Subject: Lifter for stone slabs

Hello,

We supply handling gear to stone yards. They ask us for a four-pad vacuum lifter that hangs from a workshop crane, picks up a slab lying flat and turns it upright for the saw or the transport rack. One person should do what now takes three people and clamps that chip the edges.

Slabs run from 1.5 x 0.8 m to 3.0 x 1.8 m and weigh up to 1,000 kg. Those that are stood up are up to 40 mm thick and weigh up to 500 kg. No edge may overhang the pads by more than 0.6 m, or thin slabs crack. Changing to another slab size must need no tools. The operator's hands stay at least 300 mm beyond the slab's edge.

The cranes carry 1.25 t, so keep the lifter under 160 kg, and under 1 m from slab to hook eye. Their hooks pass through a 40 mm ring. The crane's hand control, 65 x 55 mm in section, should ride on the lifter.

There is air at 5 to 8 bar through couplings of 7.2 mm bore, but no mains at the crane. While holding, it may use 250 L/min. The warning must last an eight-hour shift. Everything gets wet and gritty.

It has to satisfy EN 13155: grip for twice the load when the alarm sounds, five minutes' hold after the air fails, and two separate actions to release. A slab must not swing down if the air is lost. We will watch a proof lift before we accept it.

We expect 300 a year, at a middle price. Our works cuts, folds, welds and machines. Foundries, forges, moulders, stampers, rubber and electronics firms, platers and pneumatics dealers are all within reach.

Regards

**Design reasoning**

## What the slab asks of the lifter

The brief sets 1,000 kg flat and 500 kg upright. Three cases size it:

- **Flat:** 9.81 kN over four pads, 2.45 kN each.
- **Upright:** 4.9 kN tries to slide down the pads.
- **Turning:** the centre of a 40 mm slab lies 98 mm from the beam's axis. Upright, that is 4,905 N × 0.098 m = 480 N·m. The pads' and arms' own weight brings it to about 510 N·m.

## Ways to grip and turn it

The pads sit on two cross arms, and the arms on one beam that turns in a hanger. The operator's handle is fixed to the hanger, so it keeps its attitude while the slab turns.

| Choice | Taken | Alternative, and why it loses |
|---|---|---|
| Vacuum | air ejector | Electric pump: 50 W through a shift is 400 Wh, with no mains at the crane |
| Turning | two air cylinders | By hand: 510 N·m on a 1.3 m lever is about 390 N, too much for one person |
| Bore | 100 mm | 80 mm: 477 N·m at 5 bar before friction |
| Crank | 140 mm | 100 mm: about 555 N·m before friction, which leaves too little after it |
| Beam | 50 x 50 x 6, 42CrMo4 | Same tube in S355: 410 N/mm² at twice the load, above yield. A 60 mm S355 tube would do, but enlarges every post and bearing and raises the axis |

## Pads for wet, uneven stone

Each pad is 520 x 320 mm. Inside its sponge seal, 470 x 270 mm is under vacuum. At the alarm level of -60 kPa the four hold 4 × 0.126 m² × 60,000 Pa = 30 kN, three times the flat load.

The seal is 10 mm thick. An aluminium limiter with a nitrile tread stops its squeeze at 3.2 mm, so the stone rests on the tread and friction carries it upright. Twice the upright load needs a friction of 0.33.

With the pads fully out, the group covers 2,030 x 1,354 mm. Fully in, at the last index holes, it covers 1,342 x 688 mm. Six sprung pins lock the arms at 172 mm steps and the pads at 111 mm steps, and are lifted by their knobs.

## Beam and arms

Each beam end carries 4.9 kN of slab and about 0.3 kN of pads and arms, 526 mm outside its bearing: 5,195 × 526 / 12,960 mm³ = 211 N/mm². Tube quenched and tempered to a yield of 750 keeps its strength only if it is never welded, so crank, arms and bearings all fit round it.

The arms are S355 tube of the same section: 2,453 × 480 / 12,960 = 91 N/mm² at the cross post. Each cross post has a window for the beam, and two webs inside that lead the arms' forces across. Its walls are 10 mm thick. At 8 mm the flat load would bring an estimated 210 N/mm², and twice that load would pass the yield of 355. The arms' flanges bend the wall, so the stress falls at least in step with its thickness: 210 × 8 / 10 = 168, and 336 at twice the load.

## Turning at 5 bar, and staying there

The cylinders push down on the crank. Their least lever is 95 mm, with the slab upright: 2 × 3,925 N × 0.095 m = 746 N·m. I estimate that 555 remains after seal and bearing friction. The movement takes 198 mm of the 200 mm stroke.

Pilot-operated check valves screwed into the cylinder heads trap the air if a tube or the supply fails. The lever valve has a closed centre. If lowering is stopped part-way, that also keeps the checks' pilots under pressure, so a head tube that broke then would let the slab down.

## Vacuum that outlasts the air line

A 1.8 mm nozzle draws about 180 L/min at 5 bar. The ejector empties a 2.6 litre tank through a check valve. Switch and gauge read the pads' side of the slide valve, so the horn also sounds when the pads are vented. The pad hoses sit on plain tails: every slab covers all four pads, and a pad behind a shut cock would be watched by neither gauge nor horn.

To release, the operator presses a sprung catch down 6 mm, then slides the valve sleeve 14 mm. The catch's finger blocks the sleeve until it is pressed.

## Handle and console

The handlebar stands 1,305 mm ahead of the beam and slides in by 192 mm. Two 25 x 5 mm tubes carry it from the hanger's tie. With 200 N on the bar, a tube sees 96 N/mm² at its last lock hole. The console rests on its own rails from the rear blocks. A folded pocket on the bar, 72 x 64 mm inside, takes the crane's control.

## Three hundred a year

At this volume the made pieces come mostly from plate, sheet, tube and bar, which need no moulds or casting patterns.

| Pieces | Material | Process | What it asks of the shape |
|---|---|---|---|
| Head plate | S355 | laser, brake, mill | eye milled after bending |
| Legs, tie | S355 | sawn bar | straight cuts |
| Hubs | S355 | turned, bored in line after welding | stock left in the bore |
| Beam | 42CrMo4 | sawn, drilled | no welds |
| Cross and pad posts | S355 | sawn tube, milled windows | rounded window corners |
| Pad feet, rails | S355 | laser | flat outlines |
| Pad plates | 6061-T6 | milled | blind limiter threads, which can't leak |
| Seals, treads | sponge rubber, rubber | steel-rule die | flat rings and grids |
| Bearing bushes, sliders | acetal | turned, milled | room to swell |
| Tray, hood | DC01 | laser, brake | open folds |
| Valve spool | 6061-T6 | turned, ground | waists keep O-rings off hole edges |
| Nozzle, diffuser | brass C360 | turned | bores in line |

Cylinders, lever valve, check valves, regulator, filter, inlet cock, gauges, vacuum switch, horn, battery, fittings and hoses are bought.

## Order of assembly

1. Weld and bore the hanger; fit bushes and flanges.
2. Pin the cylinders to the head and the crank to their rods. Pass the beam through bushes and crank, and bolt it.
3. Build the handle on the tie, with valves and tubes.
4. Fit out the tray, mount it on the rails, then connect and lower the hood.
5. Slide on arms and pads; add end stops and caps.
6. Run the pad hoses and fit the latches, then test leakage, alarm, tilt and proof load.

## Check against the brief

The model that follows still lacks six things: the long link, the valves on the handlebar, a tilt circuit that vents the checks' pilots at a stop, a lock on the filter's bowl, a coating or sealed box for the alarm board, and a better balance. It can't be released until all are in.

| Target | Verdict |
|---|---|
| 1,000 kg flat, 500 kg upright; proof lift | To be tested |
| Slabs 1.5 x 0.8 to 3.0 x 1.8 m, flat | Met; smallest pad group 1,342 x 688 mm |
| Standing up full-width slabs | Missed above about 1.4 m width. The slab rises beside the hook, with only 40 mm behind the eye plate. A long link above the eye must clear it, but costs headroom: the edge stands 900 + 78 = 978 mm above the flat slab's face, and the hook higher still. The buyer is asked whether these slabs may take over 1 m |
| Overhang 0.6 m | Met: 485 mm |
| No tools to change size | Met: six pins lift by their knobs, and two buttons free the handlebar |
| Hands 300 mm clear | Missed at the valves. They stand about 800 mm ahead of the beam, above a 1.8 m slab, and keep 300 mm only up to about 0.95 m width. The handlebar is 390 mm clear when out; pushed in, it keeps 300 mm for slabs up to 1.5 m wide. Both valves must ride on it, at least 900 + 300 = 1,200 mm ahead of the beam when it is out, with tubes that follow its 192 mm slide; the handle's stress has to be worked out again |
| 160 kg | Met: specified at 140 kg, which is about what the pieces add up to. It is to be weighed; the 20 kg left must also cover the long link |
| Headroom 1 m | Met without the long link: about 880 mm. Missed with it for the widest slabs, as the hook must clear an edge at 978 mm |
| Hook, coupling, hand control | Met: the eye, 62 mm high and 42 to 52 mm wide, passes what a 40 mm ring does; the plug's bore is 7.2 mm; the 65 x 55 mm control has a 72 x 64 mm pocket |
| Tilt at 5 bar | To be tested; estimated 555 against 510 N·m |
| 250 L/min | Met with the regulator set to 5 or 6 bar: 180 or 210 |
| Alarm for eight hours | Met: in air-saving mode the 12 V 5 Ah battery lasts 60 Wh / 6 W = 10 h, where one of 2 Ah would last 4 h. Plain alarm mode takes less. The charger's 0.3 A puts back a shift's 4 Ah in about 13 h, overnight |
| Twice the load at the alarm | Met flat, 3.1 times. Upright to be tested on wet stone |
| Five minutes without air | To be tested. From -75 kPa the tank allows a leak of 2.6 L × 36 / 101 / 5 min, about 0.2 L/min, before grip falls below twice the flat load at -39 kPa; porous stone may exceed that and need a larger tank. From -60 kPa it is only about 0.1 L/min, and upright, -39 kPa needs a friction of 0.5 |
| Two actions to release | Missed at the filter: its hand-screwed bowl would vent the pads in one action. A lock that only a key opens has to be worked out, and must still let the trapped water be emptied between slabs. Met at the slide valve. The tank's drain has a plug that only a spanner opens, as a knob there would vent the pads too; it stays shut under load |
| No swing-down without air | Missed if a head tube breaks after a stop on the way down; otherwise to be tested, with check valves in both heads. A lever valve whose centre vents both outlets would vent the pilots, but empty the glands as well. A flat slab of 1,000 kg gripped 20 mm off centre pulls with 9,810 N × 0.02 m = 196 N·m, and friction alone may not keep it from turning. A circuit has to be worked out that vents the pilots and keeps the glands shut, perhaps with check valves there too; the slab's drift at a stop is to be tested |
| Wet and grit | To be tested. The alarm board still needs a coating or a sealed box, as hood and tray have open holes |
| One person | To be tested. Levelling takes 140 N empty, and valves on the bar will add to it, so a better balance has to be worked out |
| Middle price | Not costed; made and bought pieces have to be priced for 300 a year |

Some weak spots remain. The cross posts have the least margin, at an estimated 336 N/mm² under twice the flat load, against their yield of 355 N/mm². With 5% to spare on an estimate, this stress has to be worked out before release, also at the three times the load that EN 13155 wants held without collapse. They also depend on welds on both faces of their webs. The pad posts' windows, the pads' latches, which carry the upright slab, and the beam's middle also need the proof load. The tray joins both rails and may pick up some of the handle's bending. Empty, the lifter hangs about 11 degrees handle-down and takes some 140 N to level, so arms and pads are set only while it stands.

design.py (build123d, millimetres) builds the pieces and their assembly, and ends with product, the parts list, where each made piece names the folder of its shop programs. Its other words: bodies: what moves as one, the first standing still; joins: how the copies of a body hold; joints: a tree, each at 0 in the pose drawn; stops: copies that meet at the end of a range; loops: pins that close a linkage; springs: their two ends; order: each copy with the way it comes from, and how far; show: about six seconds of the product at work; stands: false if it is held, hung or bolted down; mounted: what a wall, door or bench holds; carries: the load of its use; yearly: how many are made in a year; spec: the ratings, loads, sizes and flows of such a product; drives: what moves each axis; tools: tool points with their payload; harnesses: wires and cables with their ends, holds and runs, cut to length; fills: oil, gas, sand, potting or vacuum in a vessel, not drawn. Part 1 of 5:

FILE: design.py
"""Four-pad pneumatic tilting vacuum lifter: 1,000 kg flat, 500 kg upright."""
from math import acos, atan2, cos, degrees, hypot, radians, sin, tan

from build123d import *


# ---------------------------------------------------------------- stock and standards
SHEET, PANEL_T = 1.9, 1.52
PLATE_5, PLATE_6, PLATE_8, PLATE_10, PLATE_13, PLATE_16 = 4.76, 6.35, 7.94, 9.53, 12.7, 15.88
G18, G14, G12 = 9.73, 13.16, 20.96  # ISO 228 G1/8, G1/4, G1/2
PITCH = {G18: 0.907, G14: 1.337, G12: 1.814, 3: 0.5, 4: 0.7, 5: 0.8, 6: 1, 8: 1.25, 10: 1.5, 16: 1.5, 20: 1.5}
CORE = {m: round(m - pitch, 1) for m, pitch in PITCH.items()}  # tap drills
RUN_OUT, POINT = 2, 0.3  # pitches drilled beyond a thread; a drill's point, in diameters
SMALL_THREAD = 12  # depth of the blind M4 to M6
RELIEF = {5: (3.7, 1.5), G18: (8.2, 2), 10: (7.7, 2.65), G14: (11.1, 2.65), 16: (13.7, 3.15)}  # neck and width behind an outside thread
STUD, SHORT_PORT, PORT_DEPTH = 7, 9.5, {G18: 8.5, G14: 12.5, G12: 14.5}  # thread lengths of the pipe fittings and their ports
CLEAR = {3: 3.2, 4: 4.5, 5: 5.5, 6: 6.6, 8: 9, 12: 13}
FLATS = {6: 10, 8: 13, 12: 18, 20: 30}
KEY = {4: 3, 5: 4, 6: 5, 8: 6}
SMALL_KEY = {4: 2.5, 5: 3, 6: 4}
SUNK_HEAD = 2.24  # ISO 10642 head, in diameters
CLINCH_HOLE, STANDOFF_HOLE = 6.4, 4.2
BULKHEAD, BULKHEAD_STUD, BULKHEAD_HOLE = 20, 16, 20.5  # M20 x 1.5 round a G1/4 port
ELBOW, SMALL_ELBOW, UNION = (14, 26), (12, 18), 20  # push-in fittings for tube 10 and 6: reach and leg, length
RIGHT, LEFT, BACK, FRONT, UP, DOWN = (1, 0, 0), (-1, 0, 0), (0, 1, 0), (0, -1, 0), (0, 0, 1), (0, 0, -1)
SIDES = (-1, 1)

# ---------------------------------------------------------------- beam, cross arms, latches
AXIS_Z, TILT = 81, 90
TUBE, TUBE_R = 50, 7
TUBE_WALL = 6
BEAM_LENGTH, ARM_LENGTH, CAP_HEAD = 1630, 545, 6
ARM_X, PAD_Y = 755, 517
BEAM_PITCH, BEAM_HOLES, ARM_PITCH, ARM_HOLES, INDEX_D = 172, 3, 111, 4, 11
END_STOP, OVERRUN, CAP_SHANK = 45, 1, 10  # a screw M8 beyond the last hole, whose head stops the post
POST, POST_WALL, POST_R, POST_TOP_Z, CROSS_POST_Z = 75, 5, 9, 120, 35
CROSS_POST_WALL, WEB_HOLE, WEB_GAP, WEB_R, WEB_PIP_R = 10, 17, 0.8, 15, 6  # the webs clear the corners and the scatter of tube to EN 10219
WINDOW, WINDOW_R, POST_EDGE_R = 51, 5, 4
LATCH_Z = POST_TOP_Z + PLATE_8
PAD_POST_TOP_Z = LATCH_Z - PLATE_13
LATCH_THREAD, LATCH_STUD, LATCH_FLATS, LATCH_HEX, LATCH_NOSE, LATCH_ROOF = 16, 18, 22, 8, 20.5, 4
LATCH_PIN_D, LATCH_TIP, LATCH_SEAT, LATCH_LIFT = 10, 29, 14, 9
LATCH_STEM_HOLE, LATCH_STEM_END = 6.2, LATCH_HEX + 11
KNOB_D, KNOB_NECK, KNOB_HEIGHT = 38, 18, 25

# ---------------------------------------------------------------- pads
PAD_L, PAD_W, PAD_R, PAD_EDGE_R = 520, 320, 60, 3
SEAL_T, SEAL_W, SEAL_PLAY, PAD_RIM, PAD_POCKET = 10, 20, 0.3, 5, 3
PAD_TOP = SEAL_T - PAD_POCKET + PLATE_16
PORT_X, PORT_Y = 128, 106
STUDS = [(x, y) for x in (-100, 100) for y in (-50, 50)]
LIMITER_SCREWS = [(x, y) for x in (-200, 0, 200) for y in (-105, 105)]
LIMITER_INSET, LIMITER_WINDOW, LIMITER_RIB, LIMITER_THREAD = PAD_RIM + SEAL_W + 0.5, (170, 160, 20), 30, 8.5
TREAD_T, TREAD_HOLE, AIRWAY = 2, 14, 16
SLAB_Z, SLAB_T = SEAL_T - PLATE_5 - TREAD_T, 40  # a gripped slab has squeezed the seal by a third
SPACER_FLATS, SPACER_H = 17, 17
SPACER_THREAD, SPACER_STUD, SPACER_SOCKET = 10, 14, 10
SPACER_SEAT_D, SPACER_SEAT, SPACER_COLLAR = 14, 1.2, 1.5  # groove of an O-ring 10 x 1.5
FOOT_L, FOOT_W, FOOT_R = 234, 136, 8
FOOT_Z = PAD_TOP + SPACER_H
PAD_POST_Z = FOOT_Z + PLATE_6
TAIL_HEIGHT, TAIL_BORE = 20, 7.5

# ---------------------------------------------------------------- hanger, measured from the beam's axis
LEAN = 1.5
HUB_X, HUB_D, HUB_BORE, HUB_LENGTH, HUB_FLAT = 229, 90, 77, 66, 43
BUSH_LENGTH, BUSH_PLAY, BUSH_SQUARE, STEEL_SQUARE = HUB_LENGTH + 0.6, 0.6, 50.8, 51.2  # the play leaves the acetal room to swell
FLANGE_SCREW_R, FLANGE_SCREW_ANGLE, GRUB_OFFSET, GRUB_LENGTH = 33, 18, 8, 16
LEG_X, LEG_W, LEG_T, LEG_R, SPLAY = 227, 40, 25, 2, 7.7
TIE_Z, TIE_H, TIE_T, TIE_FRONT = 67, 35, 20, -12
HEAD_Z, HEAD_BEND, HEAD_SHOULDER = 648, 72, 22  # the shoulder lies so many degrees into the upper bend
HEAD_BEND_R = 22  # the upper bend is as round as the lower
HEAD_FLANGE, HEAD_SLOPE, HEAD_CROWN, HEAD_TOP_R = 21, 26, 74, 70
HEAD_HALF = (165, 163, 152, 145, 142, 111)  # half widths at the lower edge, at both ends of the lower bend, and at the start, shoulder and end of the upper
HEAD_SLOTS, HEAD_SLOT_W, HEAD_SLOT_RUN = (-120, 0, 120), 20, 6
RIB_X, RIB_LAP, RIB_TOE, HEAD_BAR = 137, 50, 3, (10, 20)
EYE_R, EYE_LOW_R, EYE_HEIGHT, EYE_WEB = 26, 21, 62, 14
VALVE_PLATE_X, VALVE_PLATE_Z, VALVE_PLATE_H, FLOW_CONTROL_X = 137, 158, 64, 161
FLOW_CONTROL_INLET, FLOW_CONTROL_TURN, FLOW_PILOT_TURN, FLOW_ELBOW_TURN = (20, 24), -70, 160, 165  # both turns count from the inlet

# ---------------------------------------------------------------- tilt drive
CYLINDER_X, BORE, STROKE, ROD_D, WORKING_BAR, MOST_BAR = 69, 100, 200, 25, 5, 8
CAP, CAP_TOP, BARREL_TOP, BARREL_END, CAP_END, NOSE_END = 110, 35, 84, 330, 363, 383  # down from the upper pin
CYLINDER_PORTS, CYLINDER_ELBOW = (68, 346), (20, ELBOW[1])
TIE_ROD, TIE_ROD_D, TIE_ROD_THREAD = 42, 10, 18
TIE_RODS = [(x * TIE_ROD, y * TIE_ROD) for x in SIDES for y in SIDES]
GLAND_TURN, HEAD_TURN, PILOT_TURN = 60, 15, 30  # the fittings are swivelled, so that the tubes between the cylinders go in with a bow
PILOT_CHECK_H, PILOT_CHECK_PORT = 42, (16, 34)  # height to the pilot port; reach and leg of the side port
EYE_WIDTH, LUG_GAP, LUG_R = 32, 32.8, 18
LUG_PIN = (-39.5, -11)  # y, z from the head plate's lower back edge
PIN_D, PIN_LENGTH = 20, 55
CIRCLIP_AT, CIRCLIP_D, CIRCLIP_GROOVE, CIRCLIP_T = 24.7, 19, 1.3, 1.2  # DIN 471
CRANK_R, CRANK_ANGLE, CRANK_HUB_R, CRANK_EYE_R = 140, 46, 50, 22
SLEEVE, SLEEVE_R, SLEEVE_LENGTH, CRANK_BOLT_X = 63.5, 12.7, 210, 22
ROD_EYE_LENGTH, ROD_SHORT, ROD_THREAD = 60, 30, 40  # M20 x 1.5

# ---------------------------------------------------------------- handle
HANDLE_Z, HANDLE_D, HANDLE_WALL = 161, 25, 3
HANDLE_BORE = HANDLE_D - 2 * HANDLE_WALL
STAY_WALL, ARM_SEAT, ARM_SLIDE = 5, HANDLE_D + 0.1, HANDLE_D + 0.3
STAY_X, GUIDE_X = 139, 170  # fixed arms, sliding rods
BLOCK_H, BLOCK_IN, BLOCK_OUT, RAIL_IN, RAIL_OUT = 34, 120, 190, 122, 196
SLIDER_H, REAR_BLOCK_W, MID_BLOCK_W = BLOCK_H - 2, 70, 34
BLOCK_TOP, BLOCK_BOTTOM = HANDLE_Z + BLOCK_H / 2, HANDLE_Z - BLOCK_H / 2
REAR_BLOCK, MID_BLOCK, FRONT_BLOCK = (-63, TIE_FRONT), (-336, -300), (-838, -795)  # from y to y
STAY_ENDS = (FRONT_BLOCK[0] + 4, REAR_BLOCK[1] - 4)
REAR_SCREW, MID_SCREW, FRONT_SCREWS = -25, sum(MID_BLOCK) / 2, (-823, -805)
TIE_SCREWS = (STAY_X - 20, STAY_X + 20)
BRIDGE_Y, BRIDGE_HALF = -816, 116
BRIDGE_END_D, BRIDGE_END, BRIDGE_SEAT = 23, 8, 8.5  # pressed into the front blocks
ROD_BUSH_D, ROD_BUSH_COLLAR = 29, 7
ROD_BUSH_SEAT, ROD_BUSH_BARB = (ROD_BUSH_D + 0.08, FRONT_BLOCK[1] - FRONT_BLOCK[0] + 0.3), (29.7, 4)  # diameter and length
RAIL_ENDS, RAIL_SCREWS = (-340, -16), ((167, -30), (160, -52))
RAIL_NOTCH = (STAY_X + MID_BLOCK_W / 2 + 4, MID_BLOCK[1] + 4)  # clear of the middle block
RAIL_PASSAGE = (STAY_X + REAR_BLOCK_W / 2 + 2, -38)  # a tube rises through this corner
RAIL_EAR_AT, RAIL_EAR_W = (94, -182), 20  # for the rail clip, under the tray
SLIDER = (MID_BLOCK[1], -255)
HANDLE_TRAVEL, LOCK_PITCH = REAR_BLOCK[0] - SLIDER[1], 48
LOCK_Y, LOCK_BALL, LOCK_HOLE, LOCK_LAND, LOCK_WAIST, BUTTON_TRAVEL = -289, 12, 10.5, 18.7, 12, 9
BALL_HOLE, SLIDER_PIN_D = LOCK_BALL + 0.2, 5
PLUG_Y, PLUG_PIN_Y, CONE_Y, CONE_LENGTH, SHAFT_THREAD, SHAFT_SOCKET = -268, -262, -285, 30, 10, 13
BAR_Y, BAR_LENGTH, BAR_SLEEVE_D, BAR_SLEEVE_LENGTH, COPE_D = -1305, 628, 32, 66, 32.5
SPIGOT_D, SPIGOT_LENGTH, SPIGOT_SCREW, BUTTON_D, BUTTON_HOLE, BUTTON_PROUD = 16, 60, 43, 10, 10.2, 9
BUTTON_NECK_D, BUTTON_NECK = 8, (SPIGOT_SCREW - BUTTON_TRAVEL - 3, SPIGOT_SCREW + 3)  # clear of the screw's tip
WASHER_T = 1.6  # ISO 7089 M6 and M8
GRIP_X, GRIP_D = 204, 34
HOLDER_X, HOLDER_W, HOLDER_DEPTH, HOLDER_H, HOLDER_LEAN = -42, 76, 68, 131, 7
HOLDER_DROP, HOLDER_SLOT, HOLDER_SILL = 69, 54, 36

# ---------------------------------------------------------------- valves on the handle
DECK_Z = BLOCK_TOP + PLATE_8
SPOOL_Y, SPOOL_Z, SPOOL_D, SPOOL_SPAN, SPOOL_END_D, SPOOL_PLAY = -812, 229, 20, 98, 18, 0.15
SPOOL_HALF = SPOOL_SPAN / 2 + PLATE_10
VALVE_SLEEVE_D, SLEEVE_NECK_D, SLEEVE_NECK, VALVE_TRAVEL = 32, 28, 6, 14
SPOOL_WALL, SPOOL_HOLE, SPOOL_HOLES, SPOOL_HOLES_AT = 10, 2.5, 8, 8
WAIST_D, WAIST_W, WAIST_RAMP = 18.5, 3, 1.8  # the holes open into waists, so that no O-ring meets their edges
SLEEVE_SEALS_AT = (-14, 12.5, 18.5)  # one of the pair is always on the land, so the tank is never vented
SLEEVE_GROOVE, SLEEVE_GROOVE_W, SLEEVE_LAND, SLEEVE_VENT = 24.2, 3.6, 3.5, 23
SLEEVE_CHAMBER, SLEEVE_VENT_AT = (SLEEVE_SEALS_AT[0] + SLEEVE_LAND, SLEEVE_SEALS_AT[1] - SLEEVE_LAND), SLEEVE_SEALS_AT[2] + SLEEVE_LAND
UPRIGHT_W, UPRIGHT_SCREW, VALVE_BASE = 28, 8, (-830, -794)
CATCH_X, CATCH_Y, CATCH_Z, CATCH_TRAVEL = -189, -785, 210.2, 6
CATCH_PAD, CATCH_FINGER, CATCH_HORN, CATCH_PLAY = 22, (VALVE_TRAVEL - 1.5, 34), (6, 23), 0.5
CATCH_HOLE, CLIP_D, CLIP_GROOVE = 6.5, 4, 0.75  # DIN 6799
CATCH_BUSH_D, CATCH_BUSH_SEAT, CATCH_BUSH_H = 10, 9, CATCH_Z - CATCH_TRAVEL - DECK_Z
TILT_VALVE_X, TILT_VALVE_Y, TILT_VALVE_W, TILT_VALVE_L, TILT_VALVE_H = 168, -803, 35, 76, 23
TILT_PORTS, THROTTLE_PORTS = (-11, 11), (-19, 19)  # ports 4 and 2 on the right; on the left the exhausts 5 and 3, and the supply 1 between them
TILT_VALVE_SCREWS = ((-11, -30), (11, 0), (-11, 30))  # beside the spool
TILT_ELBOW_LEAN, SUPPLY_ELBOW_LEAN, SPOOL_ELBOW_LEAN = 30, 50, 20
LEVER_Y, LEVER_Z, LEVER_SWING = -56, 16, 15

# ---------------------------------------------------------------- springs: wire, outside, active coils, free and fitted length
LATCH_SPRING = (0.8, 9.5, 6, 24, LATCH_SEAT + LATCH_ROOF)
LOCK_SPRING = (1, 12, 3.5, 21, PLUG_Y - CONE_Y)
CATCH_SPRING = (1, 13, 6, 32, CATCH_Z - DECK_Z)

# ---------------------------------------------------------------- console
CONSOLE_Z = BLOCK_TOP + PLATE_6
CONSOLE_Y, CONSOLE_HALF, CONSOLE_DEPTH, CONSOLE_H = -164, 194, 245, 136  # its back is at CONSOLE_Y
HOOD_TOP, HOOD_LIP, HOOD_R = 173, 23, 2
TRAY_HALF, TRAY_SIDE, TRAY_BACK, TRAY_BACK_HALF, TRAY_NOTCH = CONSOLE_HALF - SHEET - 0.5, 44, 26, 126, 10
FLOOR_Z = CONSOLE_Z + SHEET
TRAY_SCREWS, HOOD_SCREWS, HOOD_SCREW_Z = ((172, -326), (172, -152)), (-110, 0, 110), 16
TRAY_TAB = 24  # the rear screws stand on tabs behind the hood
PANEL_AT, PANEL_W, PANEL_H = (-101, 58), 100, 72  # across and up the sloping face
METER_AT, METER_W, METER_H = (-125, 70), 28, 16
HORN_AT, SWITCH_AT, JACK_AT, AIR_GAUGE_AT, VACUUM_GAUGE_AT = (-77, 56), (-127, 38), (-98, 79), (16, 59), (119, 59)
HORN_NECK, SWITCH_NECK, JACK_NECK, AIR_GAUGE_NECK, VACUUM_GAUGE_NECK, GAUGE_DEPTH = 30, 20, 8, 36, 63, 26
GAUGE_ELBOW = (-GAUGE_DEPTH - 12, 16)
AIR_GAUGE_TURN, VACUUM_GAUGE_TURN = 60, 30  # each elbow is swivelled toward its tube
CENTRE_ELBOW_TURN, SOLENOID_ELBOW_TURN, REGULATOR_ELBOW_TURNS = 27, 130, (-72, 165)
REGULATOR_X, REGULATOR_Y, REGULATOR_NECK, REGULATOR_PORT = 108, -203, 34, 28
REGULATOR_BODY, REGULATOR_BOWL, REGULATOR_DRAIN, REGULATOR_DRAIN_HOLE = 44, 98, 140, 12  # down from the roof
INLET_X, INLET_Y, INLET_STEM, INLET_LENGTH = 177, -193, 24, 54
DISTRIBUTOR_Y, DISTRIBUTOR_Z, DISTRIBUTOR_L, DISTRIBUTOR_T, DISTRIBUTOR_H = -354, 207, 66, 22, 30
TAIL_PITCH, DISTRIBUTOR_SCREW, LONG_TAIL_HEIGHT, TAIL_HOLE = 38, 9.5, 30, 22
HOSE_D = 16
TANK_Y, TANK_ENDS, TANK, TANK_WALL, TANK_PLATE, TANK_SCREW = -240, (-173, 27), 120, 3, 128, 40
TANK_Z = FLOOR_Z + TANK_PLATE / 2
TANK_FACE = TANK_ENDS[1] + PLATE_13
CHECK_PORT, OUTLET_PORT, RELIEF_PORT = (6, -16), (-42, -8), (14, 36)
DRAIN_X, DRAIN_HOLE, DRAIN_BOSS, DRAIN_BOSS_D = -60, 10, 12, 24
CHECK_LENGTH, SOLENOID_LENGTH, ELBOW_HOLE = 36, 30, 18
LINE_Z = DISTRIBUTOR_Z - FLOOR_Z  # the pads' line above the tray
CENTRE_AT, CENTRE_SIZE = (52, DISTRIBUTOR_Y - TAIL_PITCH / 2), (60, 30, 35)  # the centre distributor
CENTRE_PORT, CENTRE_SCREWS = 13, ((-22, 10), (22, -10))
FILTER_AT, FILTER_HEAD, FILTER_H, FILTER_BOWL = (CENTRE_AT[0] + CENTRE_PORT, -222), 40, 32, (33, 55)
FILTER_SCREWS, BOWL_NECK, BOWL_THREAD = [(s * 15.5, s * 15.5) for s in SIDES], 30, 10
EJECTOR_AT, SILENCER_D = (TANK_FACE + CHECK_LENGTH + ELBOW[0], -320), 19
EJECTOR_SCREWS = [(s * 10.5, s * 10.5) for s in SIDES]
EJECTOR, EJECTOR_LENGTH, EJECTOR_PORT, SUCTION_ROOM, NOZZLE_SEAT = 30, 70, 22, 31, 1.4
NOZZLE_THROAT, NOZZLE_INLET, NOZZLE_FLATS, NOZZLE_HEX, NOZZLE_STUD, NOZZLE_NECK, NOZZLE_TIP = 1.8, 5, 22, 8, 10, 20, 27
DIFFUSER_D, DIFFUSER_LENGTH, DIFFUSER_COLLAR, DIFFUSER_CONE, MIXER_D, MIXER_MOUTH = 10, 30, 2, 11, 4.2, 6.5
MANIFOLD_X, MANIFOLD_Y, MANIFOLD_W, MANIFOLD_LENGTH, MANIFOLD_H = 142, -263, 46, 74, 22
MANIFOLD_PORTS, MANIFOLD_SCREWS, GALLERY_D, GALLERY_Z = ((REGULATOR_Y - MANIFOLD_Y, G14), (24, G18)), ((16, 8), (16, 66)), 8, 10
MANIFOLD_OUTLET, MANIFOLD_TURNS = 38, (25, -50)  # the inlet's elbow points past the gauge's
GROMMET_AT, GROMMET_HOLE, GROMMET_BORE = (TANK_FACE + ELBOW[0], TANK_Y + OUTLET_PORT[0]), 16, 10
BATTERY_AT, BATTERY_SIZE, DOCK_SCREW = (-34, -339), (74, 44, 42), 47  # clear of the loom along the tank
BOARD_AT, BOARD_SIZE, BOARD_T, BOARD_R, BOARD_HEIGHT = (-137, -333), (90, 48), 1.6, 2, 10
BOARD_TERMINALS = {"meter": (-28, -17), "mode": (-16, -17), "charge": (28, 17), "horn": (8, -17), "battery": (26, -17), "valve": (8, 17), "vacuum": (-4, 17)}
BOARD_SCREWS = [(x, y) for x in (-40, 40) for y in (-19, 19)]

# ---------------------------------------------------------------- clips, tie mounts and terminals
TUBE_D, SMALL_TUBE_D = 10, 6
TUBE_CLIP_YS, TUBE_LANES, TUBE_DROP = (-660, -515, -370), (19, 34, 49), 15  # the lanes pass 6.5 under the slider
TUBE_SEAT, TUBE_MOUTH, TUBE_PRONG = TUBE_D - 0.2, 8.5, 5
TUBE_CLIP_W, TUBE_CLIP_FOOT, TUBE_CLIP_SADDLE, TUBE_CLIP_BACK, TUBE_CLIP_END, TUBE_CLIP_R = 16, 5, 3, 4, 60, 1.5  # its back stays 4 under the guide rod
TUBE_CLIP_WALL, TUBE_CLIP_SHOULDER = 11.5, (20, 14)  # the wall leaves room for the screwdriver
RAIL_CLIP_STEM, RAIL_CLIP_FOOT, RAIL_CLIP_BAR = (-33, -23), 6, 18  # its stem stays 4 beside the slider
RAIL_CLIP_SCREW = (RAIL_EAR_AT[0] - STAY_X, 0, (HANDLE_D + BLOCK_H) / 2 - RAIL_CLIP_FOOT)
PIPE_CLIP_H, PILOT_CLIP_H = 12, 6  # of the tube's middle
CLIP_HOLE, CLIP_HOLE_DEPTH, CLIP_STEM, CLIP_RIBS, CLIP_RIB_PITCH = 5, 12, 3.5, 4, 2.5  # the fir-tree feet of these clips
LEG_CLIPS_AT, PILOT_CLIP_AT = [((-11, LEG_T / 2, z), FRONT) for z in (140, 290)], ((-LEG_W / 2, 5, 320), RIGHT)  # holes in the right leg, and their ways
BLOCK_CLIPS_AT = [((28, 16, -BLOCK_H / 2), UP), ((REAR_BLOCK_W / 2, 42, 10), LEFT)]  # those in a rear block
TIE_MOUNT, TIE_MOUNT_T, TIE_BRIDGE, TIE_MOUNT_H, TIE_SLOT = 19, 1.5, 8, 4.5, (4, 1.6)
EJECTOR_MOUNT_Z, TANK_MOUNTS, HOOD_MOUNT = 22, ((0, 232), (-90, 232), (-95, 256)), (-75, -318)  # places of the tie mounts
METER_DEPTH, SWITCH_DEPTH, JACK_DEPTH, HORN_DEPTH, VACUUM_SWITCH_H = 14, 20, 13, 24, 24
BLADE_W, BLADE_T, BLADE_LENGTH, BLADE_PITCH = 4.8, 0.8, 8, 7  # both switches' tabs, DIN 46244
LEAD_PITCH, JACK_LUGS = 2, 3.5
SOLENOID_LEADS, BATTERY_LEADS = (-11, 26, SOLENOID_LENGTH / 2), (-BATTERY_SIZE[0] / 2, -18, 11)  # where their own leads come out


# ---------------------------------------------------------------- places
def at(point, way=UP, across=None):
    """A place whose z axis points along way, and whose x axis along across."""
    return Location(Plane(origin=point, z_dir=way, x_dir=across or (BACK if way[0] else RIGHT)))


def spot(place, x=0, y=0, z=0):
    return tuple((place * Pos(x, y, z)).position)


def heading(place, way):
    return tuple((place * Pos(way)).position - place.position)


def polar(r, angle):
    return r * cos(radians(angle)), r * sin(radians(angle))


def leg_inside(z):
    """x of a leg's inner face, z above the beam's axis."""
    return LEG_X - (z - HUB_FLAT) * tan(radians(SPLAY)) - LEG_W / 2 / cos(radians(SPLAY))


HANGER = Pos(0, 0, AXIS_Z) * Rot(LEAN, 0, 0)
HEAD = HANGER * Pos(0, PLATE_10 - LEG_T / 2, HEAD_Z)  # the head plate stands on the legs, flush with their fronts
_, TOP_PIN_Y, TOP_PIN_Z = spot(HEAD, 0, *LUG_PIN)
HEAD_KNEE = Vector(HEAD_BEND_R, HEAD_FLANGE) + Vector(polar(HEAD_BEND_R, 180 - HEAD_BEND))  # y, z of both ends of the slope's underside
HEAD_CREASE = HEAD_KNEE + Vector(polar(HEAD_SLOPE, 90 - HEAD_BEND))
CRANK_PIN = polar(CRANK_R, 180 - CRANK_ANGLE)
LOW_PIN_Y, LOW_PIN_Z = CRANK_PIN[0], AXIS_Z + CRANK_PIN[1]


def linkage(tilt):
    """A cylinder's length between its pins, its lean from upright, and its lever on the beam."""
    y, z = polar(CRANK_R, 180 - CRANK_ANGLE + tilt)
    dy, dz = TOP_PIN_Y - y, TOP_PIN_Z - AXIS_Z - z
    return hypot(dy, dz), degrees(atan2(dy, dz)), (z * dy - y * dz) / hypot(dy, dz)


CYLINDER_LENGTH, CYLINDER_LEAN, _ = linkage(0)
CONSOLE = Pos(0, CONSOLE_Y, CONSOLE_Z)
SLOPE = Plane(origin=(0, -CONSOLE_DEPTH, HOOD_LIP), x_dir=RIGHT, z_dir=(0, HOOD_LIP - CONSOLE_H, CONSOLE_DEPTH - HOOD_TOP))
TANK_SCREWS = [(x, TANK_Y + s * TANK_SCREW) for x in (TANK_ENDS[0] - PLATE_13 / 2, TANK_ENDS[1] + PLATE_13 / 2) for s in SIDES]
FLOOR_SCREWS = [(x + a, y + b) for (x, y), screws in ((CENTRE_AT, CENTRE_SCREWS), (FILTER_AT, FILTER_SCREWS), (EJECTOR_AT, EJECTOR_SCREWS)) for a, b in screws]


# ---------------------------------------------------------------- features
def boss(d, start, way, length, mode=Mode.ADD):
    with Locations(at(start, way)):
        Cylinder(d / 2, length, align=(Align.CENTER, Align.CENTER, Align.MIN), mode=mode)


def drill(d, start, way, depth):
    boss(d, start, way, depth, Mode.SUBTRACT)


def blind(d, start, way, depth):
    """A hole that ends in the drill's point."""
    drill(d, start, way, depth)
    with Locations(at(start, way) * Pos(0, 0, depth)):
        Cone(d / 2, 0, POINT * d, align=(Align.CENTER, Align.CENTER, Align.MIN), mode=Mode.SUBTRACT)


def tap(m, start, way, depth):
    """A blind thread with its tap drill."""
    drill(m, start, way, depth)
    blind(CORE[m], start, way, depth + RUN_OUT * PITCH[m])


def lead_in(d, start, way, size=0.5):
    """A chamfer at the mouth of a hole."""
    with Locations(at(start, way)):
        Cone(d / 2 + size, d / 2, size, align=(Align.CENTER, Align.CENTER, Align.MIN), mode=Mode.SUBTRACT)


def disc(d, z0, z1):
    boss(d, (0, 0, z0), UP, z1 - z0)


def bore(d, z0, z1):
    drill(d, (0, 0, z0), UP, z1 - z0)


def countersink(m, start, way, depth):
    """A clearance hole with the seat of an ISO 10642 head."""
    drill(CLEAR[m], start, way, depth)
    with Locations(at(start, way)):
        Cone(SUNK_HEAD * m / 2, m / 2, (SUNK_HEAD - 1) * m / 2, align=(Align.CENTER, Align.CENTER, Align.MIN), mode=Mode.SUBTRACT)


def block(xs, ys, zs, mode=Mode.ADD):
    with Locations(tuple(sum(span) / 2 for span in (xs, ys, zs))):
        Box(*(abs(b - a) for a, b in (xs, ys, zs)), mode=mode)


def slab(w, h, r, z0, z1, mode=Mode.ADD, plane=Plane.XY, centre=(0, 0)):
    with BuildSketch(plane.offset(z0)) as outline, Locations(centre):
        RectangleRounded(w, h, r)
    extrude(outline.sketch, z1 - z0, dir=plane.z_dir, mode=mode)


def prism(corners, z0, z1, mode=Mode.ADD, plane=Plane.XY):
    with BuildSketch(plane.offset(z0)) as outline:
        Polygon(*corners, align=None)
    extrude(outline.sketch, z1 - z0, dir=plane.z_dir, mode=mode)


def hexagon(flats, z0, z1, mode=Mode.ADD):
    with BuildSketch(Plane.XY.offset(z0)) as outline:
        RegularPolygon(flats / 2, 6, major_radius=False)
    extrude(outline.sketch, z1 - z0, mode=mode)


def spin(*profile, mode=Mode.ADD):
    """Revolves the corners (r, z) about z."""
    with BuildSketch(Plane.XZ) as section:
        Polygon(*profile, align=None)
    revolve(section.sketch, Axis.Z, mode=mode)


def stud(m, shoulder, tip):
    """An outside thread along z, with a relief at its shoulder and a chamfer at its tip."""
    (neck, width), way = RELIEF[m], 1 if tip > shoulder else -1
    spin((0, shoulder), (neck / 2, shoulder), (neck / 2, shoulder + way * width), (m / 2, shoulder + way * width),
         (m / 2, tip - way * (m - neck) / 2), (neck / 2, tip), (0, tip))


def groove(d, z0, z1):
    spin((d / 2, z0), (d, z0), (d, z1), (d / 2, z1), mode=Mode.SUBTRACT)


def rims(p, *ends):
    """The round edges at the lower (0) or upper (-1) end of a turned piece."""
    return [edge for end in ends for edge in p.edges().filter_by(GeomType.CIRCLE).group_by(Axis.Z)[end]]


def square_tube(size, wall, r, z0, z1):
    slab(size, size, r, z0, z1)
    slab(size - 2 * wall, size - 2 * wall, r - wall, z0, z1, Mode.SUBTRACT)


def folded(corners, t, r, z0, z1, plane):
    """Sheet of thickness t along the middle line corners, bent to the inner radius r."""
    with BuildSketch(plane.offset(z0)) as section:
        with BuildLine():
            FilletPolyline(*corners, radius=r + t / 2)
        trace(line_width=t)
    extrude(section.sketch, z1 - z0, dir=plane.z_dir)


def tangent(point, centre, r, side):
    """Where a line from point touches a circle; side 1 lies anticlockwise from the point."""
    dx, dy = point[0] - centre[0], point[1] - centre[1]
    angle = atan2(dy, dx) + side * acos(r / hypot(dx, dy))
    return centre[0] + r * cos(angle), centre[1] + r * sin(angle)


# ---------------------------------------------------------------- hanger
def make_hub():
    with BuildPart() as p:
        disc(HUB_D, -HUB_LENGTH / 2, HUB_LENGTH / 2)
        bore(HUB_BORE, -HUB_LENGTH / 2, HUB_LENGTH / 2)
        chamfer(p.edges().filter_by(GeomType.CIRCLE), 0.8)
        block((-HUB_D, HUB_D), (HUB_FLAT, HUB_D), (-HUB_LENGTH, HUB_LENGTH), Mode.SUBTRACT)  # seat of the leg
    return p.part


def leg(side):
    seat = Plane(Rot(0, side * SPLAY, 0))
    with BuildPart() as p:
        slab(LEG_W, LEG_T, LEG_R, -LEG_W, HEAD_Z)
        split(bisect_by=seat, keep=Keep.TOP)
        split(bisect_by=seat.offset(HEAD_Z - HUB_FLAT), keep=Keep.BOTTOM)
        if side > 0:
            for clip, way in (*LEG_CLIPS_AT, PILOT_CLIP_AT):
                blind(CLIP_HOLE, clip, way, CLIP_HOLE_DEPTH)
    return p.part


def make_left_leg():
    return leg(-1)


def make_right_leg():
    return leg(1)


def make_tie():
    low, high = leg_inside(TIE_Z) - 0.1, leg_inside(TIE_Z + TIE_H) - 0.1
    with BuildPart() as p:
        prism([(-low, 0), (low, 0), (high, TIE_H), (-high, TIE_H)], -TIE_T, 0)
        for x in (s * x for s in SIDES for x in TIE_SCREWS):
            drill(CLEAR[8], (x, HANDLE_Z - AXIS_Z - TIE_Z, 0), DOWN, TIE_T)
    return p.part


def crown_outline():
    x, y = tangent((HEAD_HALF[-1], 0), (0, HEAD_CROWN - HEAD_TOP_R), HEAD_TOP_R, 1)
    with BuildSketch() as outline:
        with BuildLine():
            Polyline((-x, y), (-HEAD_HALF[-1], 0), (HEAD_HALF[-1], 0), (x, y))
            ThreePointArc((x, y), (0, HEAD_CROWN), (-x, y))
        make_face()
    return outline.sketch


def eye_outline():
    top = HEAD_CROWN - EYE_WEB
    taper = 90 - degrees(acos((EYE_R - EYE_LOW_R) / (EYE_HEIGHT - EYE_R - EYE_LOW_R)))
    upper = Vector(0, top - EYE_R) + Vector(polar(EYE_R, -taper))
    lower = Vector(0, top - EYE_HEIGHT + EYE_LOW_R) + Vector(polar(EYE_LOW_R, -taper))
    with BuildSketch() as outline:
        with BuildLine():
            ThreePointArc(upper, (0, top), (-upper.X, upper.Y))
            Line((-upper.X, upper.Y), (-lower.X, lower.Y))
            ThreePointArc((-lower.X, lower.Y), (0, top - EYE_HEIGHT), lower)
            Line(lower, upper)
        make_face()
    return outline.sketch


def make_head_plate():
    t, mid_r, steps = PLATE_10, HEAD_BEND_R + PLATE_10 / 2, 4

    def bent(place, angle):
        r = mid_r if angle < 0 else -mid_r
        return place * Pos(0, r, 0) * Rot(angle, 0, 0) * Pos(0, -r, 0)

    def face(place):
        return Plane(place * Plane.XZ.location)

    flange = Pos(0, -t / 2, 0)
    knee = flange * Pos(0, 0, HEAD_FLANGE)
    slope = bent(knee, -HEAD_BEND)
    crease = slope * Pos(0, 0, HEAD_SLOPE)
    shoulder, crown = bent(crease, HEAD_SHOULDER), bent(crease, HEAD_BEND)
    with BuildPart() as p:
        for place, (a, b), length in ((flange, HEAD_HALF[0:2], HEAD_FLANGE), (slope, HEAD_HALF[2:4], HEAD_SLOPE)):
            prism([(-a, 0), (a, 0), (b, length), (-b, length)], -t / 2, t / 2, plane=face(place))
        for place, (a, b), angle in ((knee, HEAD_HALF[1:3], -HEAD_BEND), (crease, HEAD_HALF[3:5], HEAD_SHOULDER),
                                     (shoulder, HEAD_HALF[4:6], HEAD_BEND - HEAD_SHOULDER)):
            for k in range(steps + 1):
                with BuildSketch(Plane(bent(place, angle * k / steps))):
                    Rectangle(2 * (a + (b - a) * k / steps), t)
            loft()
        extrude(face(crown) * crown_outline(), t / 2, both=True)
        extrude(face(crown) * eye_outline(), t, both=True, mode=Mode.SUBTRACT)
        for x in HEAD_SLOTS:  # they run right through the lower bend
            with BuildSketch(Plane(knee * Pos(x, 0, 0))):
                Rectangle(HEAD_SLOT_W, 2 * t)
            revolve(axis=Axis((0, HEAD_BEND_R, HEAD_FLANGE), LEFT), revolution_arc=HEAD_BEND, mode=Mode.SUBTRACT)
            with BuildSketch(*(face(place * Pos(x, 0, HEAD_SLOT_RUN / 2)) for place in (knee, slope))):
                SlotCenterToCenter(HEAD_SLOT_RUN, HEAD_SLOT_W, rotation=90)
            extrude(amount=t, both=True, mode=Mode.SUBTRACT)
    return p.part


def make_head_rib():  # it fills the head plate's crank over a leg, and leads the hook's pull past the slots
    back, outer = LEG_T - PLATE_10, HEAD_BEND_R + PLATE_10
    shoulder = HEAD_CREASE - Vector(polar(outer, -HEAD_BEND)) + Vector(polar(outer, HEAD_SHOULDER - HEAD_BEND))
    with BuildPart() as p:
        with BuildSketch():
            with BuildLine():
                RadiusArc((0, HEAD_FLANGE), HEAD_KNEE, HEAD_BEND_R)
                Line(HEAD_KNEE, HEAD_CREASE)
                RadiusArc(HEAD_CREASE, shoulder, -outer)
                Polyline(shoulder, (shoulder.X, HEAD_CREASE.Y - HEAD_BAR[1]), (back + RIB_TOE, -RIB_LAP), (back, -RIB_LAP), (back, 0), (0, 0), (0, HEAD_FLANGE))
            make_face()
        extrude(amount=PLATE_10 / 2, both=True)
    return p.part


def make_head_bar():  # it takes the pull off the upper bend along its whole width, and hands it to the ribs' sides
    """The wedge between its top and the bend is welded full, and its ends take fillets of 6."""
    half = RIB_X - PLATE_10 / 2 - 0.1
    with BuildPart() as p:
        Box(2 * half, *HEAD_BAR)
    return p.part


def make_head_lug():
    centre = Vector(HEAD_BEND_R, HEAD_FLANGE)
    outer = HEAD_BEND_R + PLATE_10 + 0.1
    tip = centre + Vector(polar(outer, 150))
    nose, heel = (tip.X - 6, tip.Y), (0, -6)
    front, back = tangent(nose, LUG_PIN, LUG_R, 1), tangent(heel, LUG_PIN, LUG_R, -1)
    with BuildPart() as p:
        with BuildSketch():
            with BuildLine():
                Polyline(back, heel, (0, 0), (centre.X - outer, 0), (centre.X - outer, HEAD_FLANGE))
                RadiusArc((centre.X - outer, HEAD_FLANGE), tip, outer)
                Polyline(tip, nose, front)
                ThreePointArc(front, (LUG_PIN[0], LUG_PIN[1] - LUG_R), back)
            make_face()
        extrude(amount=PLATE_8 / 2, both=True)
        drill(PIN_D, (*LUG_PIN, -PLATE_8), UP, 2 * PLATE_8)
    return p.part


def make_valve_plate():
    low, high = (leg_inside(z) - VALVE_PLATE_X for z in (VALVE_PLATE_Z, VALVE_PLATE_Z + VALVE_PLATE_H))
    with BuildPart() as p:
        prism([(0, 0), (low, 0), (high, VALVE_PLATE_H), (0, VALVE_PLATE_H)], -PLATE_5, 0)
        fillet(p.edges().filter_by(Axis.Z).group_by(Axis.X)[0], 3)
        drill(BULKHEAD_HOLE, (FLOW_CONTROL_X - VALVE_PLATE_X, VALVE_PLATE_H / 2, 0), DOWN, PLATE_5)
    return p.part


def make_pivot_bush():
    half = BUSH_LENGTH / 2
    with BuildPart() as p:
        disc(HUB_BORE - BUSH_PLAY, -half, half)
        chamfer(p.edges().filter_by(GeomType.CIRCLE), 0.8)
        slab(BUSH_SQUARE, BUSH_SQUARE, TUBE_R, -half, half, Mode.SUBTRACT)
        for k in range(4):
            tap(4, (*polar(FLANGE_SCREW_R, 90 * k + FLANGE_SCREW_ANGLE), half), DOWN, SMALL_THREAD)
            tap(4, (*polar(FLANGE_SCREW_R, 90 * k - FLANGE_SCREW_ANGLE), -half), UP, SMALL_THREAD)
    return p.part


def make_pivot_flange():
    with BuildPart() as p:
        disc(HUB_D, 0, PLATE_8)
        slab(STEEL_SQUARE, STEEL_SQUARE, TUBE_R, 0, PLATE_8, Mode.SUBTRACT)
        for k in range(4):
            countersink(4, (*polar(FLANGE_SCREW_R, 90 * k + FLANGE_SCREW_ANGLE), PLATE_8), DOWN, PLATE_8)
        drill(5, (0, -GRUB_OFFSET, PLATE_8 / 2), RIGHT, HUB_D)  # set screw
    return p.part


# ---------------------------------------------------------------- tilt drive
def make_crank_sleeve():
    with BuildPart() as p:
        square_tube(SLEEVE, (SLEEVE - STEEL_SQUARE) / 2, SLEEVE_R, -SLEEVE_LENGTH / 2, SLEEVE_LENGTH / 2)
        for s in SIDES:
            drill(CLEAR[12], (-SLEEVE, 0, s * CRANK_BOLT_X), RIGHT, 2 * SLEEVE)
    return p.part


def make_crank_lug():
    along, spread = 180 - CRANK_ANGLE, degrees(acos((CRANK_HUB_R - CRANK_EYE_R) / CRANK_R))
    heel, crest = polar(CRANK_HUB_R, along + spread), (0, CRANK_HUB_R)  # the crest stays under the tie
    eye = [tangent(crest, CRANK_PIN, CRANK_EYE_R, 1), *(Vector(CRANK_PIN) + Vector(polar(CRANK_EYE_R, along + a)) for a in (0, spread))]
    with BuildPart() as p:
        with BuildSketch():
            with BuildLine():
                ThreePointArc(heel, (CRANK_HUB_R, 0), crest)
                Line(crest, eye[0])
                ThreePointArc(*eye)
                Line(eye[2], heel)
            make_face()
            with Locations((0, -SLEEVE / 2)):  # it straddles the sleeve
                RectangleRounded(SLEEVE + 0.4, 2 * SLEEVE, SLEEVE_R, mode=Mode.SUBTRACT)
        extrude(amount=PLATE_8 / 2, both=True)
        split(bisect_by=Plane.XZ.offset(SLEEVE / 2 - SLEEVE_R), keep=Keep.BOTTOM)
        drill(PIN_D, (*CRANK_PIN, -PLATE_8), UP, 2 * PLATE_8)
    return p.part


def make_cylinder_pin():
    with BuildPart() as p:
        disc(PIN_D - 0.06, -PIN_LENGTH / 2, PIN_LENGTH / 2)
        chamfer(p.edges().filter_by(GeomType.CIRCLE), 0.5)
        for s in SIDES:
            groove(CIRCLIP_D, s * CIRCLIP_AT, s * (CIRCLIP_AT + CIRCLIP_GROOVE))
    return p.part


def make_circlip():
    with BuildPart() as p:
        boss(23.4, (0, 0.5, 0), UP, CIRCLIP_T)
        slab(11, 6, 2, 0, CIRCLIP_T, centre=(0, -10.5))
        bore(CIRCLIP_D, 0, CIRCLIP_T)
        block((-0.7, 0.7), (-15, 0), (0, CIRCLIP_T), Mode.SUBTRACT)
        for s in SIDES:
            drill(2, (s * 3, -11.3, 0), UP, CIRCLIP_T)
    return p.part


def cylinder_cap(top, bottom, port, nut_face, way):
    slab(CAP, CAP, 4, -bottom, -top)
    drill(G12, (0, CAP / 2, -port), FRONT, PORT_DEPTH[G12])
    drill(8, (0, CAP / 2, -port), FRONT, CAP / 2)
    drill(9, (26, CAP / 2, -port), FRONT, 4)  # cushion screw
    boss(6, (26, CAP / 2 - 4, -port), BACK, 3.5)
    for x, y in TIE_RODS:  # sunk sleeve nuts
        seat = (x, y, -nut_face)
        drill(16, seat, way, 3)
        boss(14, seat, way, 3)
        drill(TIE_ROD_D, seat, way, bottom - top)


def make_cylinder_head():
    flank = tangent((24, -CAP_TOP), (0, 0), 17, 1)
    with BuildPart() as p:
        cylinder_cap(CAP_TOP, BARREL_TOP, CYLINDER_PORTS[0], CAP_TOP, DOWN)
        bore(30, -BARREL_TOP, 8 - CYLINDER_PORTS[0])
        prism([(-24, -CAP_TOP), (24, -CAP_TOP), flank, (-flank[0], flank[1])], -EYE_WIDTH / 2, EYE_WIDTH / 2, plane=Plane.YZ)
        boss(34, (-EYE_WIDTH / 2, 0, 0), RIGHT, EYE_WIDTH)
        drill(PIN_D, (-EYE_WIDTH / 2, 0, 0), RIGHT, EYE_WIDTH)
    return p.part


def make_cylinder_barrel():
    with BuildPart() as p:
        with BuildSketch(Plane.XY.offset(-BARREL_END)) as profile:
            Circle(BORE / 2 + 4)
            with GridLocations(2 * TIE_ROD, 2 * TIE_ROD, 2, 2):
                Circle(8)
            fillet([v for v in profile.vertices() if 0.1 < abs(v.Y) and hypot(v.X, v.Y) < BORE / 2 + 4.1], 6)
            Circle(BORE / 2, mode=Mode.SUBTRACT)
        extrude(amount=BARREL_END - BARREL_TOP)
        for x, y in TIE_RODS:
            boss(TIE_ROD_D, (x, y, -BARREL_END - TIE_ROD_THREAD), UP, BARREL_END - BARREL_TOP + 2 * TIE_ROD_THREAD)
    return p.part

def make_cylinder_gland():
    with BuildPart() as p:
        cylinder_cap(BARREL_END, CAP_END, CYLINDER_PORTS[1], CAP_END, UP)
        spin((0, -CAP_END), (21, -CAP_END), (21, 2 - NOSE_END), (19, -NOSE_END), (0, -NOSE_END))
        bore(ROD_D + 0.1, -NOSE_END, -BARREL_END)
        bore(34, -CYLINDER_PORTS[1] - 6, -BARREL_END)
    return p.part


def make_piston_rod():
    tip = ROD_SHORT - CYLINDER_LENGTH
    with BuildPart() as p:
        disc(BORE - 0.1, STROKE - BARREL_END - 1, -BARREL_TOP - 1)
        disc(29, STROKE - BARREL_END - 10, 8 - BARREL_TOP)  # cushion spigots
        disc(ROD_D, tip + ROD_THREAD, -BARREL_TOP - 1)
        disc(20, tip, tip + ROD_THREAD)
        for s in SIDES:  # spanner flats
            block((s * 11, s * 15), (-15, 15), (tip + ROD_THREAD, tip + ROD_THREAD + 12), Mode.SUBTRACT)
    return p.part


def make_rod_eye():
    with BuildPart() as p:
        boss(38, (-EYE_WIDTH / 2, 0, 0), RIGHT, EYE_WIDTH)
        disc(30, 0, ROD_EYE_LENGTH)
        drill(PIN_D, (-EYE_WIDTH / 2, 0, 0), RIGHT, EYE_WIDTH)
        bore(20, ROD_SHORT - 5, ROD_EYE_LENGTH)
    return p.part


def make_pilot_check():  # a banjo in the head's port: it lets air out only while its pilot port has pressure
    reach, leg = PILOT_CHECK_PORT
    with BuildPart() as p:
        disc(G12, -12, 0)
        disc(32, 0, 2 * reach)
        hexagon(27, 2 * reach, PILOT_CHECK_H)
        boss(28, (0, 0, reach), RIGHT, leg)
        bore(12, -12, reach + 7)
        drill(11, (0, 0, reach), RIGHT, leg)
        drill(G12, (leg, 0, reach), LEFT, PORT_DEPTH[G12])
        drill(G18, (0, 0, PILOT_CHECK_H), DOWN, PORT_DEPTH[G18])
    return p.part


def make_flow_control():  # it meters the air into the glands; the small mouth of its inlet feeds the pilots; its needle turns
    (reach, leg), pilot = FLOW_CONTROL_INLET, at((0, 0, FLOW_CONTROL_INLET[0]), (*polar(1, FLOW_PILOT_TURN), 0), UP)
    with BuildPart() as p:
        disc(BULKHEAD, -BULKHEAD_STUD, 0)
        hexagon(27, 0, 8)
        spin((0, 8), (12, 8), (12, 32), (10, 34), (3, 34), (3, 37), (0, 37))
        block((-3, 3), (-0.5, 0.5), (35.5, 37), Mode.SUBTRACT)
        boss(16, (0, 0, reach), RIGHT, leg)
        with Locations(pilot):
            disc(11, 0, leg)
        bore(G14, -BULKHEAD_STUD, SHORT_PORT - BULKHEAD_STUD)
        bore(7.5, -BULKHEAD_STUD, reach + 4)
        drill(7, (0, 0, reach), RIGHT, leg)
        with Locations(pilot):
            bore(4, 0, leg)
    return p.part


# ---------------------------------------------------------------- beam, cross arms, latches
def make_beam():
    """Seamless tube, bought quenched and tempered to a yield of 750: the flat load bends it with 211 N/mm2, and twice that load with 410."""
    with BuildPart() as p:
        square_tube(TUBE, TUBE_WALL, TUBE_R, -BEAM_LENGTH / 2, BEAM_LENGTH / 2)
        for s in SIDES:
            drill(CLEAR[12], (-TUBE, 0, s * CRANK_BOLT_X), RIGHT, 2 * TUBE)
            drill(8, (0, 0, s * (ARM_X + END_STOP)), RIGHT, TUBE)
            for k in range(BEAM_HOLES):
                drill(INDEX_D, (0, 0, s * (ARM_X - k * BEAM_PITCH)), BACK, TUBE)
    return p.part


def make_cross_arm():
    with BuildPart() as p:
        square_tube(TUBE, TUBE_WALL, TUBE_R, 0, ARM_LENGTH)
        drill(8, (0, 0, PAD_Y - POST / 2 + END_STOP), RIGHT, TUBE)
        for k in range(ARM_HOLES):
            drill(INDEX_D, (0, 0, PAD_Y - POST / 2 - k * ARM_PITCH), BACK, TUBE)
    return p.part


def post(bottom, top, wall, planes):
    with BuildPart() as p:
        square_tube(POST, wall, max(POST_R, wall + 1), bottom - AXIS_Z, top - AXIS_Z)
        for plane in planes:
            slab(WINDOW, WINDOW, WINDOW_R, -POST, POST, Mode.SUBTRACT, plane)
    return p.part


def make_cross_post():
    return post(CROSS_POST_Z, POST_TOP_Z, CROSS_POST_WALL, [Plane.YZ])


def make_pad_post():
    return post(PAD_POST_Z, PAD_POST_TOP_Z, POST_WALL, [Plane.YZ, Plane.XZ])


def make_post_web():  # over and under the beam, it leads the arms' flange forces straight through the cross post
    """Four pips centre it, and are filed if the tube is tight. It needs a fillet weld of 4 on both faces; the inner one is laid through the post's windows."""
    inside = POST - 2 * CROSS_POST_WALL
    with BuildPart() as p:
        with BuildSketch():
            RectangleRounded(inside - 2 * WEB_GAP, inside - 2 * WEB_GAP, WEB_R)
            with PolarLocations(inside / 2 - WEB_PIP_R - 0.05, 4):
                Circle(WEB_PIP_R)
        extrude(amount=PLATE_8)
        bore(WEB_HOLE, 0, PLATE_8)
    return p.part


def post_top(thickness):
    with BuildPart() as p:
        slab(POST, POST, POST_R, 0, thickness)
        fillet(p.edges().group_by(Axis.Z)[-1], POST_EDGE_R)
        bore(LATCH_THREAD, 0, thickness)
    return p.part


def make_post_top():
    return post_top(PLATE_8)


def make_pad_post_top():  # its latch carries the upright slab, so it holds six turns of the thread
    return post_top(PLATE_13)


def make_tube_cap():  # its shank grips by ribs
    inside = TUBE - 2 * TUBE_WALL
    with BuildPart() as p:
        slab(TUBE, TUBE, TUBE_R, 0, CAP_HEAD)
        fillet(p.edges().group_by(Axis.Z)[-1], 3)
        slab(inside + 0.06, inside + 0.06, 4, -CAP_SHANK, 0)
        slab(inside - 5, inside - 5, 1, -CAP_SHANK, 0, Mode.SUBTRACT)
    return p.part


def make_latch_body():
    with BuildPart() as p:
        hexagon(LATCH_FLATS, 0, LATCH_HEX)
        stud(LATCH_THREAD, 0, -LATCH_STUD)
        disc(RELIEF[LATCH_THREAD][0], -LATCH_NOSE, -LATCH_STUD)
        bore(LATCH_PIN_D, -LATCH_NOSE, LATCH_ROOF)
        bore(LATCH_STEM_HOLE, LATCH_ROOF, LATCH_HEX)
        chamfer(rims(p, 0), 0.4)
    return p.part


def make_latch_pin():
    with BuildPart() as p:
        disc(LATCH_PIN_D - 0.1, -LATCH_TIP, -LATCH_SEAT)
        disc(7.5, -LATCH_SEAT, LATCH_ROOF - LATCH_LIFT)
        disc(6, LATCH_ROOF - LATCH_LIFT, LATCH_STEM_END)
        chamfer(rims(p, 0, -1), 0.8)
    return p.part


def ring(outer, inner, length):
    with BuildPart() as p:
        disc(outer, 0, length)
        bore(inner, 0, length)
    return p.part


def coil(wire, outer, coils, free, fitted):  # the sleeve that the fitted spring fills
    return ring(outer, outer - 2 * wire, fitted)


def make_latch_spring():
    return coil(*LATCH_SPRING)


def make_latch_knob():
    r, neck = KNOB_D / 2, KNOB_NECK / 2
    with BuildPart() as p:
        spin((0, 0), (neck, 0), (neck, 8), (r, 17), (r, KNOB_HEIGHT), (0, KNOB_HEIGHT))
        fillet(p.edges().filter_by(GeomType.CIRCLE).filter_by_position(Axis.Z, 1, KNOB_HEIGHT), 3)
        for k in range(6):
            drill(14, (*polar(r + 4, 60 * k), 0), UP, KNOB_HEIGHT)
        bore(6, 0, 13)
    return p.part


# ---------------------------------------------------------------- pads
def pad_plate(hand):
    top = PLATE_16 - PAD_POCKET
    with BuildPart() as p:
        slab(PAD_L, PAD_W, PAD_R, -PAD_POCKET, top)
        fillet(p.edges().group_by(Axis.Z)[-1], PAD_EDGE_R)
        slab(PAD_L - 2 * PAD_RIM, PAD_W - 2 * PAD_RIM, PAD_R - PAD_RIM, -PAD_POCKET, 0, Mode.SUBTRACT)
        drill(G14, (hand * PORT_X, -PORT_Y, 0), UP, top)
        for x, y in STUDS:
            drill(SPACER_THREAD, (x, y, 0), UP, top)
            drill(SPACER_SEAT_D, (x, y, top), DOWN, SPACER_SEAT)
        for x, y in LIMITER_SCREWS:  # blind, so that they can't leak
            tap(5, (x, y, 0), UP, LIMITER_THREAD)
    return p.part


def make_left_pad_plate():
    return pad_plate(1)


def make_right_pad_plate():
    return pad_plate(-1)


def pad_outline(inset, z0, z1, mode=Mode.ADD):
    slab(PAD_L - 2 * inset, PAD_W - 2 * inset, PAD_R - inset, z0, z1, mode)


def make_pad_seal():
    with BuildPart() as p:
        pad_outline(PAD_RIM + SEAL_PLAY, 0, SEAL_T)
        pad_outline(PAD_RIM + SEAL_W, 0, SEAL_T, Mode.SUBTRACT)
    return p.part


def pad_grid(z0, z1):
    """A plate inside the seal, whose windows spread the vacuum."""
    pad_outline(LIMITER_INSET, z0, z1)
    for s in SIDES:
        slab(*LIMITER_WINDOW, z0, z1, Mode.SUBTRACT, centre=(s * (LIMITER_WINDOW[0] + LIMITER_RIB) / 2, 0))
